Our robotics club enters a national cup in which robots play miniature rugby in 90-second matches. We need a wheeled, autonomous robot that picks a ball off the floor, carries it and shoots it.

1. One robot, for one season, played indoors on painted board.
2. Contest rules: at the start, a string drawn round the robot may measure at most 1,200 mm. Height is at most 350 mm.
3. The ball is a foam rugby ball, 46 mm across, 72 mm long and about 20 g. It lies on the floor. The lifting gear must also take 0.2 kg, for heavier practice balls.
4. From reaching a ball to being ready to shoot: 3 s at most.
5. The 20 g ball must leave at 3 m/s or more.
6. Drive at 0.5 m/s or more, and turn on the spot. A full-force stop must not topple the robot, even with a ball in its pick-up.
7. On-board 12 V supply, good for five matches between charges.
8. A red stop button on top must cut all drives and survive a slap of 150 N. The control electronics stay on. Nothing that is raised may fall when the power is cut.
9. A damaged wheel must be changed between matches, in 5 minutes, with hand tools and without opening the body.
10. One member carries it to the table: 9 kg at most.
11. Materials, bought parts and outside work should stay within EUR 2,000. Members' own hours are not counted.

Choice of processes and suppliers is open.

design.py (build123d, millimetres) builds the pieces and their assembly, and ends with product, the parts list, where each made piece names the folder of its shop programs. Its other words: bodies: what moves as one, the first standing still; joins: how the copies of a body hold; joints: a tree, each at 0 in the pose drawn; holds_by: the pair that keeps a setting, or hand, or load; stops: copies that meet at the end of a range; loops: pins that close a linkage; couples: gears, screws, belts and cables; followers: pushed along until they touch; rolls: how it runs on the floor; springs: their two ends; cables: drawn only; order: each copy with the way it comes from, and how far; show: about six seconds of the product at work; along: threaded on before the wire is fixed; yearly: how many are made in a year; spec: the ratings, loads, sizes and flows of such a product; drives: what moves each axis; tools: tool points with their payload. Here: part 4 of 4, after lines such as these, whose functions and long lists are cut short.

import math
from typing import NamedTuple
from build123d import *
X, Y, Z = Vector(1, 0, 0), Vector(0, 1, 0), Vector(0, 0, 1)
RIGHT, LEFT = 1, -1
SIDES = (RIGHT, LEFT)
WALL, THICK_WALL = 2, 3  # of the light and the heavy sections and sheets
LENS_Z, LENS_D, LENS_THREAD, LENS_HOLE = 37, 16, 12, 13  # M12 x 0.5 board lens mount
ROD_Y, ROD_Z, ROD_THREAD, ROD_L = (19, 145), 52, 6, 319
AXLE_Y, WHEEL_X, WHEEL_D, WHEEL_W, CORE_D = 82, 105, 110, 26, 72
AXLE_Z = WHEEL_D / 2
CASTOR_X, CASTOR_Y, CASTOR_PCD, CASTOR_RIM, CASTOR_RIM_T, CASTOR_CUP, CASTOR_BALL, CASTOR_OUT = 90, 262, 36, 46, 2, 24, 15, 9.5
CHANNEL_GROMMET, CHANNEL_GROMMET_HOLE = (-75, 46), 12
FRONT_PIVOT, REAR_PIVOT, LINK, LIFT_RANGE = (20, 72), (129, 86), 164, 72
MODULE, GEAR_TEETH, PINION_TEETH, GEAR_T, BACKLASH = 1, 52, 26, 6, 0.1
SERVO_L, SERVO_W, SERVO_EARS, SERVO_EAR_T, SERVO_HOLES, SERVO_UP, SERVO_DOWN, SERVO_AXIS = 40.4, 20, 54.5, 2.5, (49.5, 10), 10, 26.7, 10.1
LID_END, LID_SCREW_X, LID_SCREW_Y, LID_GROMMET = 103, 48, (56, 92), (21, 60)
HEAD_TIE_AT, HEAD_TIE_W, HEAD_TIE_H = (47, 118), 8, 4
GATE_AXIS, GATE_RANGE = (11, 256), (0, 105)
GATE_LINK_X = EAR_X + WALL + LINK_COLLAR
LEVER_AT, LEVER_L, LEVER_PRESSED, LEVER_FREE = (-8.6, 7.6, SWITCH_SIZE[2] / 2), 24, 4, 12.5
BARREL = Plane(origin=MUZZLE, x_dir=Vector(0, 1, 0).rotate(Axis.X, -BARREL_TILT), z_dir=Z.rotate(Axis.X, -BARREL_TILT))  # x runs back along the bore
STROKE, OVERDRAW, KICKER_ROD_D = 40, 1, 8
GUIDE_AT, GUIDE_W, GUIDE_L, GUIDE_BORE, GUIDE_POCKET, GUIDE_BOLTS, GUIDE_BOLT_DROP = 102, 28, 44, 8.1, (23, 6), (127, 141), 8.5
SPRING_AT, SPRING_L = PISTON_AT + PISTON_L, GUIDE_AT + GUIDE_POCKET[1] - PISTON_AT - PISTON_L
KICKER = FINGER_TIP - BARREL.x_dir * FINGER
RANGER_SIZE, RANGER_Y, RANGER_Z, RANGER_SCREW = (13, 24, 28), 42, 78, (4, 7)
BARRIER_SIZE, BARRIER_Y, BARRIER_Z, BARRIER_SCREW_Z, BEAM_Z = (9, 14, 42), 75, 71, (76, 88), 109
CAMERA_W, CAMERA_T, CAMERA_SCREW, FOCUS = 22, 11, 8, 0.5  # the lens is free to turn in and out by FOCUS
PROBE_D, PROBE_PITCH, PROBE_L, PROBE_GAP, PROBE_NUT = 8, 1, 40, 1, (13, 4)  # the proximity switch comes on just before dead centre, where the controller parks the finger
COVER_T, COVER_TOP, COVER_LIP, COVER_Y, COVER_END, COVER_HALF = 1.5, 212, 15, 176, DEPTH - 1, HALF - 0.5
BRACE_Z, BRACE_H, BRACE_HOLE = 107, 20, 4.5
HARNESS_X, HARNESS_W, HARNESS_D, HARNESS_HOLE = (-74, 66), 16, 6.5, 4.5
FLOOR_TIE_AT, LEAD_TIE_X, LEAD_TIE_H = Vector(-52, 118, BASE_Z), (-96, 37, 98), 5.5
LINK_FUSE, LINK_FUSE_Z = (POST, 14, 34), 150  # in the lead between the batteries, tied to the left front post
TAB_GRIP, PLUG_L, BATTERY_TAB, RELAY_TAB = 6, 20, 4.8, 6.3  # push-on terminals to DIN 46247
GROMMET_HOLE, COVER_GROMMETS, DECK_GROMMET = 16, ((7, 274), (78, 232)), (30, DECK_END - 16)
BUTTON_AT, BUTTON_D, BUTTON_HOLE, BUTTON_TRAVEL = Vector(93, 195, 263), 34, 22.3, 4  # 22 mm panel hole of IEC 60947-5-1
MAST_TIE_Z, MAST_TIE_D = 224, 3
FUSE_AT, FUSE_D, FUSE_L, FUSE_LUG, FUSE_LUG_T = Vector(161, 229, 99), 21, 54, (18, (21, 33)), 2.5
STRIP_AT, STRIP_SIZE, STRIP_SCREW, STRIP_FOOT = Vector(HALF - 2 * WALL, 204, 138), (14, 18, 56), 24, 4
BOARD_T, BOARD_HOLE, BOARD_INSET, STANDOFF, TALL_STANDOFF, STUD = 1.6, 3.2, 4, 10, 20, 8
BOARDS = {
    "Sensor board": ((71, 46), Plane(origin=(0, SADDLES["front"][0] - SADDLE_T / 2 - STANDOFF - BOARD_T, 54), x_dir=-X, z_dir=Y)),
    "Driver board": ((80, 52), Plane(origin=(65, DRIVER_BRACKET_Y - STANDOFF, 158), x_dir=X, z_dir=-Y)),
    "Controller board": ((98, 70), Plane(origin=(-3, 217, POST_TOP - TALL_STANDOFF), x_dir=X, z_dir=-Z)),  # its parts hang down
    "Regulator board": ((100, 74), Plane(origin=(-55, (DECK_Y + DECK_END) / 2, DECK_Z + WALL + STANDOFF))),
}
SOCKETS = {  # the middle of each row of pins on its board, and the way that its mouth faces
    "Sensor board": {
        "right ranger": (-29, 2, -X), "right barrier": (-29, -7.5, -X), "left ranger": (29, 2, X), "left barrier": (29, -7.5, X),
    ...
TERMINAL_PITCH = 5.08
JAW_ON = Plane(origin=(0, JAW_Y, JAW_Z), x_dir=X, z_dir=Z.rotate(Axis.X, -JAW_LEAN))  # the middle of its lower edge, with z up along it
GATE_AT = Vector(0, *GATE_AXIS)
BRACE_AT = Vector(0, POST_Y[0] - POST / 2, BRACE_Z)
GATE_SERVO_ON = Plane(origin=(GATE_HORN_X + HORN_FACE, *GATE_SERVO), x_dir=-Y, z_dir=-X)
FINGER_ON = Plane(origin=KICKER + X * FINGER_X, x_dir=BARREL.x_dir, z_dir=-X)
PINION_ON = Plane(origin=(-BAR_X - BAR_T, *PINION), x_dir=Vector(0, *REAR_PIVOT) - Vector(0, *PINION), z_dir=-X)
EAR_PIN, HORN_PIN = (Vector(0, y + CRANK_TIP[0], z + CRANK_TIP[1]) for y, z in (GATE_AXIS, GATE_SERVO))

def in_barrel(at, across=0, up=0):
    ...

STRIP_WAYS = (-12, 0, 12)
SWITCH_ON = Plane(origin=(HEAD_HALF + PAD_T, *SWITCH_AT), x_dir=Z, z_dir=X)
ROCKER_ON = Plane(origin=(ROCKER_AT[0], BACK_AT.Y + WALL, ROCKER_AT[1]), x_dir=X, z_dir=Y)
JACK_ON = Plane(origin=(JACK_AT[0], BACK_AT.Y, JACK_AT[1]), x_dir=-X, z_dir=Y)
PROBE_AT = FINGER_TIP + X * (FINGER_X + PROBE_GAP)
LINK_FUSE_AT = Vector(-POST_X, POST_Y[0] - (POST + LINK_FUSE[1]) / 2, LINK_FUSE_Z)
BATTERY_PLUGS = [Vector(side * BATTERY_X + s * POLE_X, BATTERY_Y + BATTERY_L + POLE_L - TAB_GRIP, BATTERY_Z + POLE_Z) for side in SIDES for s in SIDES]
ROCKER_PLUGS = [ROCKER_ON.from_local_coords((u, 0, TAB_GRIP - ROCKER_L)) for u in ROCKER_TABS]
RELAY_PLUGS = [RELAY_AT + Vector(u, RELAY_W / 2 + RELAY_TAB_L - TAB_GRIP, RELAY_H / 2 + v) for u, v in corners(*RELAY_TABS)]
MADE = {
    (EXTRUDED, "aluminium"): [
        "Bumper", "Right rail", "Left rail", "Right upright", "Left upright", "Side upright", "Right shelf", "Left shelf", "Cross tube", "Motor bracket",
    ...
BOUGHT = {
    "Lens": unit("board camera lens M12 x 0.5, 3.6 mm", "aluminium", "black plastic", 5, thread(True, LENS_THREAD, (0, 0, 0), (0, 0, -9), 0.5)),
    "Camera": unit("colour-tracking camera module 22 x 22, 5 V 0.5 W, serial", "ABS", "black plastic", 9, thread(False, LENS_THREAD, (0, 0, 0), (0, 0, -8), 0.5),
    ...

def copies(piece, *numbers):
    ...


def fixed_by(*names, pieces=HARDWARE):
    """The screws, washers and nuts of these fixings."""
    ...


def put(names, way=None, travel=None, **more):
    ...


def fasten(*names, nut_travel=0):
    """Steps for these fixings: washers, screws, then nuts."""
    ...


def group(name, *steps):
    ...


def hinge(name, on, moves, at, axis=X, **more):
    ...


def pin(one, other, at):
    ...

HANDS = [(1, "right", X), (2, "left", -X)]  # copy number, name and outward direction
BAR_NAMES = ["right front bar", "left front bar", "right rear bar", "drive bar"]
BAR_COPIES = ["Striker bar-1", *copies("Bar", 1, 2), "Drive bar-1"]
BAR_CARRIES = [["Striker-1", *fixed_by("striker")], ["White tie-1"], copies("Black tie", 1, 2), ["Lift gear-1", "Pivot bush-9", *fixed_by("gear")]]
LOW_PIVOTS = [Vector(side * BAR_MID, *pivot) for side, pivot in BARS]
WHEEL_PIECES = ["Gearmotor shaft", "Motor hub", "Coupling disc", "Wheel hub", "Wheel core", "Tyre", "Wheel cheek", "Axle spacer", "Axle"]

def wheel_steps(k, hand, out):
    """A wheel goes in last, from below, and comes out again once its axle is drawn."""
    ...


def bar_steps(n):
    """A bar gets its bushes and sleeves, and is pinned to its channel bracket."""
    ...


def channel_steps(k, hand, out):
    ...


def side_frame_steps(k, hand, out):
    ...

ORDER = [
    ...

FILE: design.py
    group("lift drive", put("Lift plate-1"), put("Backstop-1", -X, 5), *fasten("backstop"), put(["Lift motor-1", "Lift motor shaft-1"], X, 20), *fasten("lift motor"),
          put("Lift pinion-1", -X, 15), *fasten("pinion")),
    group("gear", put("Lift gear-1"), put("Pivot bush-9", -X, 6)),
    group("left channel", *channel_steps(*HANDS[1]), put("Channel grommet-1", Z, 10), put("@lift drive", Z, 40), *fasten("lift plate"), *bar_steps(1), *bar_steps(3)),
    group("pivot frame", *channel_steps(*HANDS[0]), *bar_steps(0), *bar_steps(2), put(copies("Cross tube", 1, 2), -X, 240), put("@left channel", -X, 120),
          *fasten("rod block right", "rod block left")),
    put("@pivot frame", Z, 80),
    *side_frame_steps(*HANDS[0]), *side_frame_steps(*HANDS[1]),
    put(copies("Tie rod", 1, 2), X, ROD_L),
    *(put(copies(piece, 2 * k - 1, 2 * k), out, 10) for piece in ("Washer M6", "Nut M6") for k, _, out in HANDS),
    put("Barrel-1", -BARREL.x_dir, 110), *fasten("barrel"),
    group("guide", put("Kicker guide-1"), put("Right guide bracket-1", X, 5), put("Left guide bracket-1", -X, 5), *fasten("guide")),
    put("@guide", Y, 60), *fasten("guide foot right", "guide foot left"),
    group("piston", put("Piston-1"), put("Kicker rod-1", BARREL.x_dir, 45), *fasten("piston"), put("Kicker spring-1", BARREL.x_dir, 130)),
    put("@piston", -BARREL.x_dir, 200), put("Buffer-1", BARREL.x_dir, 15), put("Catch disc-1", BARREL.x_dir, 5), *fasten("catch"),
    group("finger", put("Finger-1"), put("Finger pin-1", -X, 8)),
    group("kicker", put("Kicker bracket-1"), put("Kicker switch-1", X, 25), put("Kicker switch nut-1", -X, 20), put("Kicker switch nut-2", X, 25),
          put(["Kicker servo-1", "Kicker horn-1"], -X, 35), *fasten("kicker servo"), put("@finger", -X, 8), *fasten("finger")),
    put("@kicker", X, 20), *fasten("kicker bracket"),
    put([*copies("Front post", 1, 2), *copies("Rear post", 1, 2)], Z, 20), *fasten("post feet"),
    put("Brace-1", Z, 120), *fasten("brace"),
    group("driver", put("Driver bracket-1"), put(copies("Standoff", 1, 2, 3, 4), -Y, 5), *fasten("driver standoffs"), put("Driver board-1", -Y, 10), *fasten("driver board")),
    group("deck", put("Deck-1"), put("Grommet-2", Z, 8), put("@driver", Z, 30), *fasten("driver bracket"),
          put(copies("Standoff", 5, 6, 7, 8), Z, 5), *fasten("regulator standoffs"), put("Regulator board-1", Z, 20), *fasten("regulator board")),
    put("@deck", Z, 170), *fasten("deck front", "deck rear"),
    group("gate frame", put("Gate frame-1"), put("Scoop-1", Y, 10), *fasten("scoop")),
    group("gate", put("Header-1"), put("Gate pin-1", X, 10), put("Brake pin-1", -X, 10), put("Gate panel-1", Y, 10), put("@gate frame", Y, 10), *fasten("header"),
          put("Link sleeve-1", X, 8), put("Gate link-1", X, 8), put(fixed_by("ear washer"), X, 5), *fasten("ear pin")),
    group("gate drive", put("Servo bracket-1"), put(["Gate servo-1", "Gate horn-1"], -X, 35), *fasten("gate servo")),
    group("right cheek", put("Right head side-1"), put("Gate bush-1", -X, 6), put("Switch pad-1", X, 5), put(["Home switch-1", "Home switch lever-1"], X, 10), *fasten("home switch")),
    group("left cheek", put("Left head side-1"), put("Gate bush-2", X, 6)),
    group("head", put("Head lid-1"), put("Jaw pane-1", -JAW_ON.y_dir, 10), put("Grommet-1", Z, 8), put("Top rail-1", -Y, 10), *fasten("lip"),
          put("@gate drive", -Z, 10), *fasten("gate bracket"), put("Link sleeve-2", -X, 8), put("@gate", -X, 8), *fasten("horn pin"),
          put("@right cheek", X, 30), put("@left cheek", -X, 30), *fasten("top rail", "lid"),
          put("Gate brake-1", -X, 15), *fasten("gate brake", "brake pinch")),
    put("@head", Z, 150), *fasten("top pivot right", "top pivot left"),
    put(["White tie-1", *copies("Black tie", 1, 2), "Head tie-1"], in_place="tied"),
    group("right window", put("Right window-1"), put(["Bolt sleeve-1", "Screw sleeve-1"], X, 5), put("Fuse holder-1", X, 10),
          put(["Terminal strip-1", "Terminal cover-1"], -X, 10), *fasten("fuse", "strip")),
    group("left window", put("Left window-1"), put(["Bolt sleeve-2", "Screw sleeve-2"], X, 5)),
    put("@right window", Z, 60), put("@left window", Z, 60), put("Rear bumper-1", Y, 100),
    *fasten("rear bolt right", "rear bolt left", nut_travel=16), *fasten("rear screw right", "rear screw left"),
    group("stop button", put("Button bracket-1"), put(["Stop button body-1", "Stop button collar-1", "Stop button head-1"], Z, 15), put("Stop button contacts-1", -Z, 12)),
    group("cover", put("Cover-1"), put(copies("Cover grommet", 1, 2), Z, 8), put(["@stop button"], Z, 10), put("Relay-1", Z, 10), *fasten("mast", "relay"),
          put(copies("Tall standoff", 1, 2, 3, 4), -Z, 5), *fasten("controller standoffs"), put("Controller board-1", -Z, 10), *fasten("controller board")),
    put("@cover", Z, 40), *fasten("cover"), put(copies("Relay terminal", 1, 2, 3, 4), Y, 8),
    # The controller's plugs go in now, through the open front and back of the rack, and the ties are drawn tight after them
    put("Link fuse-1", -Y, 10), put([*copies("Harness tie", 1, 2, 3), *copies("Lead tie", 1, 2, 3), "Post tie-1", "Mast tie-1"], in_place="tied"),
    group("switch panel", put("Switch panel-1"), put(["Main switch-1", "Main switch rocker-1"], Y, 25), put("Start jack-1", -Y, 8), put("Start jack nut-1", Y, 5),
          put(copies("Switch terminal", 1, 2), -Y, 8)),
    put("@switch panel", Y, 40), *fasten("back"),
    put(copies("Battery", 1, 2), Z, 45), put(copies("Battery strap", 1, 2), in_place="tied"), put(copies("Battery terminal", 1, 2, 3, 4), Y, 8),
    *wheel_steps(*HANDS[0]), *wheel_steps(*HANDS[1]),
]


def socket(board, name, pole=0):
    """Two points by which a wire leaves a socket; pole -1 or 1 picks one side of a screw terminal."""
    u, v, way = SOCKETS[board][name]
    start = Vector(u, v, BOARD_T + 3) + Z.cross(way) * pole * TERMINAL_PITCH / 2
    return [BOARDS[board][1].from_local_coords(start + way * reach) for reach in (0, 12)]


def into(board, name, pole=0):
    return socket(board, name, pole)[::-1]


def cable(d, colour, *route):
    """A route is a row of points on the chassis; a body's name puts the points after it on that body."""
    body, through = "chassis", []
    for point in route:
        if isinstance(point, str):
            body = point
        else:
            through.append([body, list(point)])
    return {"d": d, "finish": f"{colour} plastic", "through": through}


def beside(shift, *route):
    return [point if isinstance(point, str) else Vector(point) + shift for point in route]


def plugged(plug, way=Y):
    """The end of a push-on terminal, and a point behind it."""
    return [plug + way * reach for reach in (PLUG_L - 1, PLUG_L + 3)]


def tied(tie, across):
    """In a harness tie on the brace."""
    return BRACE_AT + Vector(HARNESS_X[tie] + across, -THICK_WALL - HARNESS_D / 2, 0)


def along_brace(layer):
    """On the brace's upper edge, through the three lead ties."""
    return [BRACE_AT + Vector(x, -THICK_WALL / 2, BRACE_H / 2 + (layer + 0.5) * LEAD_TIE_H / 2) for x in (LEAD_TIE_X[0], -70, -30, LEAD_TIE_X[1], 75, LEAD_TIE_X[2])]


def floor_tied(across):
    return FLOOR_TIE_AT + Vector(across, 0, THICK_WALL + HARNESS_D / 2)


def strip(way, end):
    """A screw of the terminal strip, and the point where its wire has left the cover."""
    return [STRIP_AT + Vector(3 - STRIP_SIZE[0], reach * end, STRIP_WAYS[way]) for reach in (4.5, 12)]


def relay_wire(side, row):
    """From a tab of the relay down through the cover."""
    start, hole = plugged(RELAY_PLUGS[side + 1 + (row > 0)])[0], Vector(*COVER_GROMMETS[0], COVER_TOP) + Vector(2 * side, 2.5 * row, 0)
    return [start, Vector(hole.X + 2 * side, hole.Y - 6, start.Z - 1 - (row > 0) * 2), hole, hole - Z * 18]


POWER, THIN, CORD = 2.6, 1.6, 3.5  # 1.5 mm2 wire, 0.5 mm2 wire, sheathed signal cable
REGULATOR, CONTROLLER, DRIVER, SENSORS = (f"{name} board" for name in ("Regulator", "Controller", "Driver", "Sensor"))
GATE_SERVO_LEAD = [  # it leaves the bar across the pivot's axis, where the lift only twists it
    "head", (-3, 48, 250), (1, 41, 250), (10, 40, 251), (19, 53, 257), (*LID_GROMMET, 268), (25, 66, 276), (37, 88, 273), (46, 107, 269), (*HEAD_TIE_AT, 268.5), (59, 135, 269),
    "right rear bar", (67, 142, 258), (68, 140, 240), (68, 137, 222), (68, 137, 145), (68, 137, 130), (74, 135, 104), (80, 131, 90),
    "chassis", (81, 134, 78), (80, 152, 72), (71, 169, 84), tied(1, 0) - Y / 2, (68, 175, 150), (75, 186, 184), (74, 210, 191), (65, 230, 187)]

# 12 V, 10 A fuse: two 6 V batteries in series, terminal strip, fuse, main switch, regulator board. A 15 A fuse between the batteries guards the leads ahead of the 10 A one.
# 12 V drives, 7.5 A with everything stalled: through the relay, whose coil the stop button opens; to the 6 V converter (2.7 A) and the driver board,
# whose three bridges limit the lift motor to 2.7 A and each wheel motor to 1.05, half its stall current. The controller reads this rail, and after a stop waits for a new start.
# 6 V, 5 A: from the regulator board through 10 A plugs and the controller board to the two servos, 2.4 A each at stall, each on a port pin.
# 5 V, 1 A: from the regulator board to the controller, and through it to the encoders, camera, range sensors, light barrier and kicker switch.
# Each of the three motors has one six-core cable to the driver board, for its bridge and its encoder; home switch, kicker switch and start jack are inputs of the controller.
# A cable of several cores is drawn as one, and ends at the middle of its plug or between its tags
CABLES = [
    cable(POWER, "red", *plugged(BATTERY_PLUGS[2]), (-111, 166, 180), LINK_FUSE_AT + Z * LINK_FUSE[2] / 2),
    cable(POWER, "red", LINK_FUSE_AT - Z * LINK_FUSE[2] / 2, (-112, 174, 123), (-104, 177.5, 118.6), *along_brace(0), (105, 174, 120), (107, 168, 138), (107, 165, 174),
          *plugged(BATTERY_PLUGS[1])[::-1]),
    cable(POWER, "red", *plugged(BATTERY_PLUGS[0]), (138, 166, 179), (135, 181, 156), *strip(2, -1)[::-1]),
    cable(POWER, "black", *plugged(BATTERY_PLUGS[3]), (-137, 166, 178), (-130, 172, 148), (-122, 176, 127), (-106, 178.3, 121.6), *along_brace(1), (108, 178.2, 121.6),
          (122, 177, 126), (133, 183, 136), *strip(1, -1)[::-1]),
    cable(4, "black", *strip(2, 1), (132, 224, 156), (128, 216, 168), (131, 186, 168), (138, 173, 164), (148, 171, 163), (156, 179, 165), (157, 205, 167), (160, 222, 163), FUSE_AT + Z * FUSE_L),
    cable(4, "black", *strip(0, -1), (135, 183, 127), (138, 172, 132), (148, 169, 138), (158, 179, 140), (155, 200, 129), (157, 210, 112), FUSE_AT + Vector(0, -FUSE_D / 2, 8)),
    cable(POWER, "red", *strip(0, 1), (133, 228, 129), (125, 241, 147), (104, 240, 162), (83, 243, 165), *plugged(ROCKER_PLUGS[1], -Y)[::-1]),
    cable(POWER, "red", *plugged(ROCKER_PLUGS[0], -Y), (63, 244, 160), (44, 247, 148), (20, 254, 141), *into(REGULATOR, "battery", -1)),
    cable(POWER, "black", *strip(1, 1), (131, 228, 140), (116, 245, 144), (60, 249, 142), (22, 257, 137), *into(REGULATOR, "battery", 1)),
    *(cable(POWER, "red", *relay_wire(s, 1), (14 + 2 * s, 256, 166), (16, 227 + 2.5 * s, 146), *into(REGULATOR, "relay contact", s)) for s in SIDES),
    *(cable(THIN, "blue", *relay_wire(s, -1), (10 + 2 * s, 260, 168), (11, 237 + 2.5 * s, 146), *into(REGULATOR, "relay coil", s)) for s in SIDES),
    cable(POWER, "black", BUTTON_AT + Vector(0, -11, -25), (92, 175, 238), (81, 174, 238), (72, 183, 233), (71, 189, MAST_TIE_Z), (71, 202, 217), (73, 223, 219), (76, 231, 212),
          (74, 235, 195), (55, 241, 165), (20, 243, 143), *into(REGULATOR, "stop button", -1)),
    cable(POWER, "black", BUTTON_AT + Vector(0, 11, -25), (92, 216, 236), (84, 229, 227), (80, 233, 212), (78, 237, 195), (57, 246, 167), (20, 248, 143), *into(REGULATOR, "stop button", 1)),
    *(cable(POWER, colour, *socket(REGULATOR, "drives", s), *into(DRIVER, "supply", s)) for s, colour in ((-1, "red"), (1, "black"))),
    cable(5, "red", *socket(REGULATOR, "controller"), (-55, 267, 168), (-37, 264, 184), *into(CONTROLLER, "supply")),
    cable(CORD, "grey", *socket(DRIVER, "controller"), (59, 178, 177), (38, 167, 181), (21, 170, 185), *into(CONTROLLER, "driver")),
    *(cable(CORD, "black", (9 * s, AXLE_Y, 35), (14 * s, 86, 25), (28 * s, 96, 21), (33 * s, 116, 21), *across, tied(1, 5.7 * s), *rise, *into(DRIVER, name))
      for s, name, across, rise in ((RIGHT, "right motor", [(56, 148, 23), (70, 170, 52)], [(81, 175, 133)]),
                                    (LEFT, "left motor", [(-15, 130, 22), (37, 144, 23), (57, 168, 52)], [(62, 175, 132)]))),
    cable(CORD, "black", (-39.5, 162, 217), (-44, 169, 214), (-48, 171.5, 198), (-44, 174, 172), (-30, 180, 150), (0, 182, 146), (37, 181, 144), *into(DRIVER, "lift motor")),
    cable(2.4, "black", (65, KICKER.Y, KICKER.Z - SERVO_AXIS), (67, 210, 44), (72, 224, 42), (70, 247, 60), (40, 256, 100), (28, 260, 120), (27, 261, 160), (14, 264, 183),
          *into(CONTROLLER, "kicker servo")),
    cable(2.4, "black", PROBE_AT + X * PROBE_L, PROBE_AT + Vector(PROBE_L + 9, 2, 0), (77, 245, 66), (44, 261, 100), (32, 263, 120), (32, 264, 160), (27, 265, 183),
          *into(CONTROLLER, "kicker switch")),
    *(cable(2, colour, *beside(shift, *GATE_SERVO_LEAD), *beside(Y * shift.X, *into(CONTROLLER, "gate servo")))
      for colour, shift in (("#8a2a1c", Vector(-2, 0, 0)), ("black", Vector(0, 1, 1)), ("black", Vector(2, 0, 0)))),
    cable(6, "#8e96a6", "head", (67, 47, 260), (64, 68, 260), (69, 88, 262), (49, 108, 275), (23, 103, 276), (6, 79, 273), (-19, 53, 277), (-54, 40, 276), (-70, 37, 260),
          "left front bar", (-68, 33, 232), (-68, 29, 200), (-68, 29, 174), (-68, 35, 138), (-70, 40, 108),
          "chassis", (-75, 45, 80), (*CHANNEL_GROMMET, 66), (*CHANNEL_GROMMET, 54),  # it slides 25 through the grommet as the head goes down, out of the bight below, which is drawn still
          (-74, 41, 42), (-63, 41, 27), (-52, 56, 21), (-61, 99, 24), floor_tied(-3.5), (-59, 143, 23), (-70, 166, 37), (-76, 173, 72), tied(0, -3), (-77, 174, 130), (-77, 186, 168), (-71, 216, 183),
          *into(CONTROLLER, "home switch")),
    cable(2.4, "black", JACK_ON.from_local_coords((0, 3.6, -13)), (-23, 267, 174), (-36, 268, 163), (-50, 274, 170), (-46, 275, 188), (-26, 272, 194), (-11, 265, 188),
          *into(CONTROLLER, "start jack")),  # its loop lets the switch panel be laid aside
    cable(CORD, "grey", socket(SENSORS, "controller")[0], (-27, 44, 28), (-35, 47, 21), (-46, 64, 21), floor_tied(4), (-52, 145, 23), (-64, 168, 39), (-69, 173, 72), tied(0, 4),
          (-69, 174, 130), (-69, 184, 168), (-65, 200, 184), *into(CONTROLLER, "sensors")),
    cable(2.4, "black", (CAMERA_W / 2, 8, LENS_Z - 6), (21, 14, 28), (19, 30, 24), (7, 41, 24), socket(SENSORS, "camera")[0]),
    *(cable(2.4, "black", (52 * s, 48, RANGER_Z - RANGER_SIZE[2] / 2), (49 * s, 46, 58), (41 * s, 43, 55), socket(SENSORS, f"{hand} ranger")[0]) for s, hand in ((RIGHT, "right"), (LEFT, "left"))),
    *(cable(2.4, "black", (54 * s, BARRIER_Y - BARRIER_SIZE[1] / 2, 74), (54 * s, 62, 69), (52 * s, 56, 54), (48 * s, 47, 46), (41 * s, 43, 46), socket(SENSORS, f"{hand} barrier")[0])
      for s, hand in ((RIGHT, "right"), (LEFT, "left"))),
]

product = {
    "name": "Competition robot",
    "yearly": 1,
    "pieces": {**{name: {"folder": name.lower().replace(" ", "_"), "material": material, "finish": finish} for (material, finish), names in MADE.items() for name in names}, **BOUGHT},
    "bodies": {
        "chassis": ["Base plate-1"],
        **{f"{hand} wheel": [*(f"{piece}-{k}" for piece in WHEEL_PIECES),
                             *copies("Bearing inner ring", 2 * k - 1, 2 * k), *fixed_by(f"hub {hand}", f"wheel {hand}")] for k, hand, _ in HANDS},
        **{f"{hand} ball": [f"Castor ball-{k}"] for k, hand, _ in HANDS},
        **{name: [BAR_COPIES[n], *copies("Pivot bush", 2 * n + 1, 2 * n + 2), *BAR_CARRIES[n]] for n, name in enumerate(BAR_NAMES)},
        "pinion": ["Lift motor shaft-1", "Lift pinion-1", *fixed_by("pinion")],
        "head": ["Right head side-1", "Left head side-1", "Top rail-1", "Head lid-1", "Jaw pane-1", "Servo bracket-1", "Gate servo-1", "Switch pad-1", "Home switch-1",
                 "Grommet-1", "Head tie-1", "Gate brake-1", *copies("Gate bush", 1, 2), *copies("High sleeve", 1, 2, 3, 4),
                 *fixed_by("top pivot right", "top pivot left", "top rail", "lip", "lid", "gate bracket", "gate servo", "home switch", "gate brake", "brake pinch")],
        "gate": ["Header-1", "Gate panel-1", "Gate frame-1", "Scoop-1", "Link sleeve-1", "Gate pin-1", "Brake pin-1", *fixed_by("header", "scoop", "ear pin", "ear washer")],
        "gate link": ["Gate link-1"],
        "gate horn": ["Gate horn-1", "Link sleeve-2", *fixed_by("horn pin")],
        "finger": ["Finger-1", "Kicker horn-1", "Finger pin-1", *fixed_by("finger")],
        "piston": ["Piston-1", "Kicker rod-1", "Buffer-1", "Catch disc-1", *fixed_by("piston", "catch")],
        "home lever": ["Home switch lever-1"],
        "stop button": ["Stop button head-1"],
        "rocker": ["Main switch rocker-1"],
    },
    "joins": [
        # Bearings and bushes are drawn at nominal size, as their interference lies in their makers' tolerances; shoulders and flanges shut them in
        *([f"Bearing outer ring-{n}", f"Bearing block-{(n + 1) // 2}", "press"] for n in (1, 2, 3, 4)),
        *([f"Pivot bush-{n + 1}", BAR_COPIES[n // 2], "press"] for n in range(8)),
        ["Pivot bush-9", "Lift gear-1", "press"],
        *([f"Gate bush-{k}", f"{hand.title()} head side-1", "press"] for k, hand, _ in HANDS),
        ["Gate pin-1", "Header-1", "press"], ["Brake pin-1", "Header-1", "press"],
        ["Finger pin-1", "Finger-1", "press"],
        ["Lens plate-1", "Bumper-1", "glue"], ["Jaw pane-1", "Head lid-1", "glue"], ["Buffer-1", "Catch disc-1", "glue"],
        ["Main switch-1", "Switch panel-1", "snap"],
        *([f"Battery strap-{k}", other, "tie"] for k, hand, _ in HANDS for other in (f"Battery-{k}", f"{hand.title()} upright-1")),
        ["White tie-1", "Bar-1", "tie"], ["Black tie-1", "Bar-2", "tie"], ["Black tie-2", "Bar-2", "tie"], ["Head tie-1", "Right head side-1", "tie"],
        *([tie, "Brace-1", "tie"] for tie in (*copies("Harness tie", 1, 2), *copies("Lead tie", 1, 2, 3))), ["Harness tie-3", "Base plate-1", "tie"],
        ["Post tie-1", "Front post-2", "tie"], ["Post tie-1", "Link fuse-1", "tie"], ["Mast tie-1", "Button bracket-1", "tie"],
        # A push-on terminal grips its tab with two springs inside its sleeve
        *([f"Battery terminal-{n}", f"Battery-{(n + 1) // 2}", "press"] for n in (1, 2, 3, 4)),
        *([f"Switch terminal-{k}", "Main switch-1", "press"] for k in (1, 2)),
        *([f"Relay terminal-{n}", "Relay-1", "press"] for n in (1, 2, 3, 4)),
    ],
    "joints": [
        *(hinge(f"{hand} wheel", "chassis", f"{hand} wheel", out * WHEEL_X + Vector(0, AXLE_Y, AXLE_Z)) for _, hand, out in HANDS),
        # A castor's ball turns every way; the hinge is its turn when the robot runs straight
        *(hinge(f"{hand} castor", "chassis", f"{hand} ball", out * CASTOR_X + Vector(0, CASTOR_Y, CASTOR_BALL / 2)) for _, hand, out in HANDS),
        hinge("lift", "chassis", "drive bar", LOW_PIVOTS[3], range=[0, LIFT_RANGE], holds_by=["Lift motor-1", "Lift motor shaft-1"]),
        hinge("lift pinion", "chassis", "pinion", PINION_ON.origin),
        hinge("head pivot", "drive bar", "head", LOW_PIVOTS[3] + Z * LINK),
        *(hinge(f"{name} pivot", "chassis", name, at) for name, at in zip(BAR_NAMES[:3], LOW_PIVOTS)),
        hinge("gate", "head", "gate", GATE_AT, -X, range=list(GATE_RANGE), holds_by=["Gate brake-1", "Brake pin-1"]),
        hinge("gate link pin", "gate", "gate link", EAR_PIN + X * GATE_LINK_X),
        hinge("gate horn", "head", "gate horn", GATE_SERVO_ON.origin, -X),
        hinge("home lever", "head", "home lever", SWITCH_ON.from_local_coords(LEVER_AT), range=[0, LEVER_FREE - LEVER_PRESSED]),
        hinge("kicker", "chassis", "finger", FINGER_ON.origin),
        {"name": "piston", "type": "slide", "on": "chassis", "moves": "piston", "at": list(in_barrel(GUIDE_AT + GUIDE_L / 2)), "axis": list(-BARREL.x_dir), "range": [-OVERDRAW, STROKE]},
        # The pressed button latches inside its body; a twist frees it, and its own spring lifts it
        {"name": "stop button", "type": "slide", "on": "chassis", "moves": "stop button", "at": list(BUTTON_AT), "axis": list(Z), "range": [0, BUTTON_TRAVEL],
         "holds_by": ["Stop button body-1", "Stop button head-1"]},
        hinge("main switch", "chassis", "rocker", ROCKER_ON.origin + Y, Z, range=[0, 20], holds_by=["Main switch-1", "Main switch rocker-1"]),
    ],
    "stops": [
        {"joint": "lift", "at": 0, "between": ["Drive bar-1", "Backstop-1"]},
        *({"joint": "lift", "at": LIFT_RANGE, "between": [bar, *fixed_by(f"stop {hand}", pieces=["Hex screw M4x12"])]} for bar, hand in zip(BAR_COPIES[2:], ("right", "left"))),
        {"joint": "piston", "at": -OVERDRAW, "between": ["Piston-1", "Kicker guide-1"]},
        {"joint": "piston", "at": STROKE, "between": ["Buffer-1", "Kicker guide-1"]},
    ],
    "loops": [
        *(pin(name, "head", at + Z * LINK) for name, at in zip(BAR_NAMES[:3], LOW_PIVOTS)),
        pin("gate link", "gate horn", HORN_PIN + X * GATE_LINK_X),
    ],
    "couples": [{"follows": "lift pinion", "drive": "lift", "ratio": -GEAR_TEETH / PINION_TEETH, "between": ["Lift pinion-1", "Lift gear-1"]}],
    "followers": [{"joint": "home lever", "between": ["Home switch lever-1", "Striker-1"], "toward": 1},
                  {"joint": "piston", "between": ["Catch disc-1", "Finger pin-1"], "toward": 1}],
    "springs": [{"copy": "Kicker spring-1", "from": ["piston", list(in_barrel(SPRING_AT))], "to": ["chassis", list(in_barrel(SPRING_AT + SPRING_L))]}],
    "drives": [
        *({"joint": f"{hand} wheel", "by": [f"Gearmotor-{k}", f"Gearmotor shaft-{k}"], "rated": 0.35, "peak": 0.6, "speed": 600} for k, hand, _ in HANDS),  # the driver board holds them to half their stall
        {"joint": "lift", "by": ["Lift motor-1", "Lift motor shaft-1"], "rated": 1.9, "peak": 3.8, "speed": 180},  # as rated and at the bridge's limit, through 2 to 1 at 95%
        *({"joint": name, "by": [f"{name.title()} servo-1", f"{name.title()} horn-1"], "rated": 0.66, "peak": 2, "speed": 350} for name in ("gate", "kicker")),  # a third of stall, and stall
    ],
    "tools": [{"on": "Scoop-1", "at": [0, 70, 160], "payload_kg": 0.2}],
    "rolls": {"along": list(-Y), "wheels": [*([f"{hand} wheel", f"Tyre-{k}"] for k, hand, _ in HANDS), *([f"{hand} castor", f"Castor ball-{k}"] for k, hand, _ in HANDS)]},
    "cables": CABLES,
    "order": ORDER,
    "show": [
        {"move": {"stop button": BUTTON_TRAVEL, "main switch": 20}, "seconds": 0.3},
        {"move": {"roll": 200, "gate": 80}, "seconds": 1.2},
        {"move": {"lift": LIFT_RANGE}, "seconds": 1},
        {"move": {"gate": 0}, "seconds": 0.5},
        {"move": {"lift": 0}, "seconds": 1},
        {"move": {"roll": 400}, "seconds": 0.7},
        {"move": {"gate": GATE_RANGE[1]}, "seconds": 0.4},
        {"move": {"kicker": 360}, "seconds": 1.2, "steady": True},
        {"move": {"gate": 0}, "seconds": 0.4},
    ],
    "spec": {"size": [333, 298, 282], "grams": 7000, "volts": 12},
}
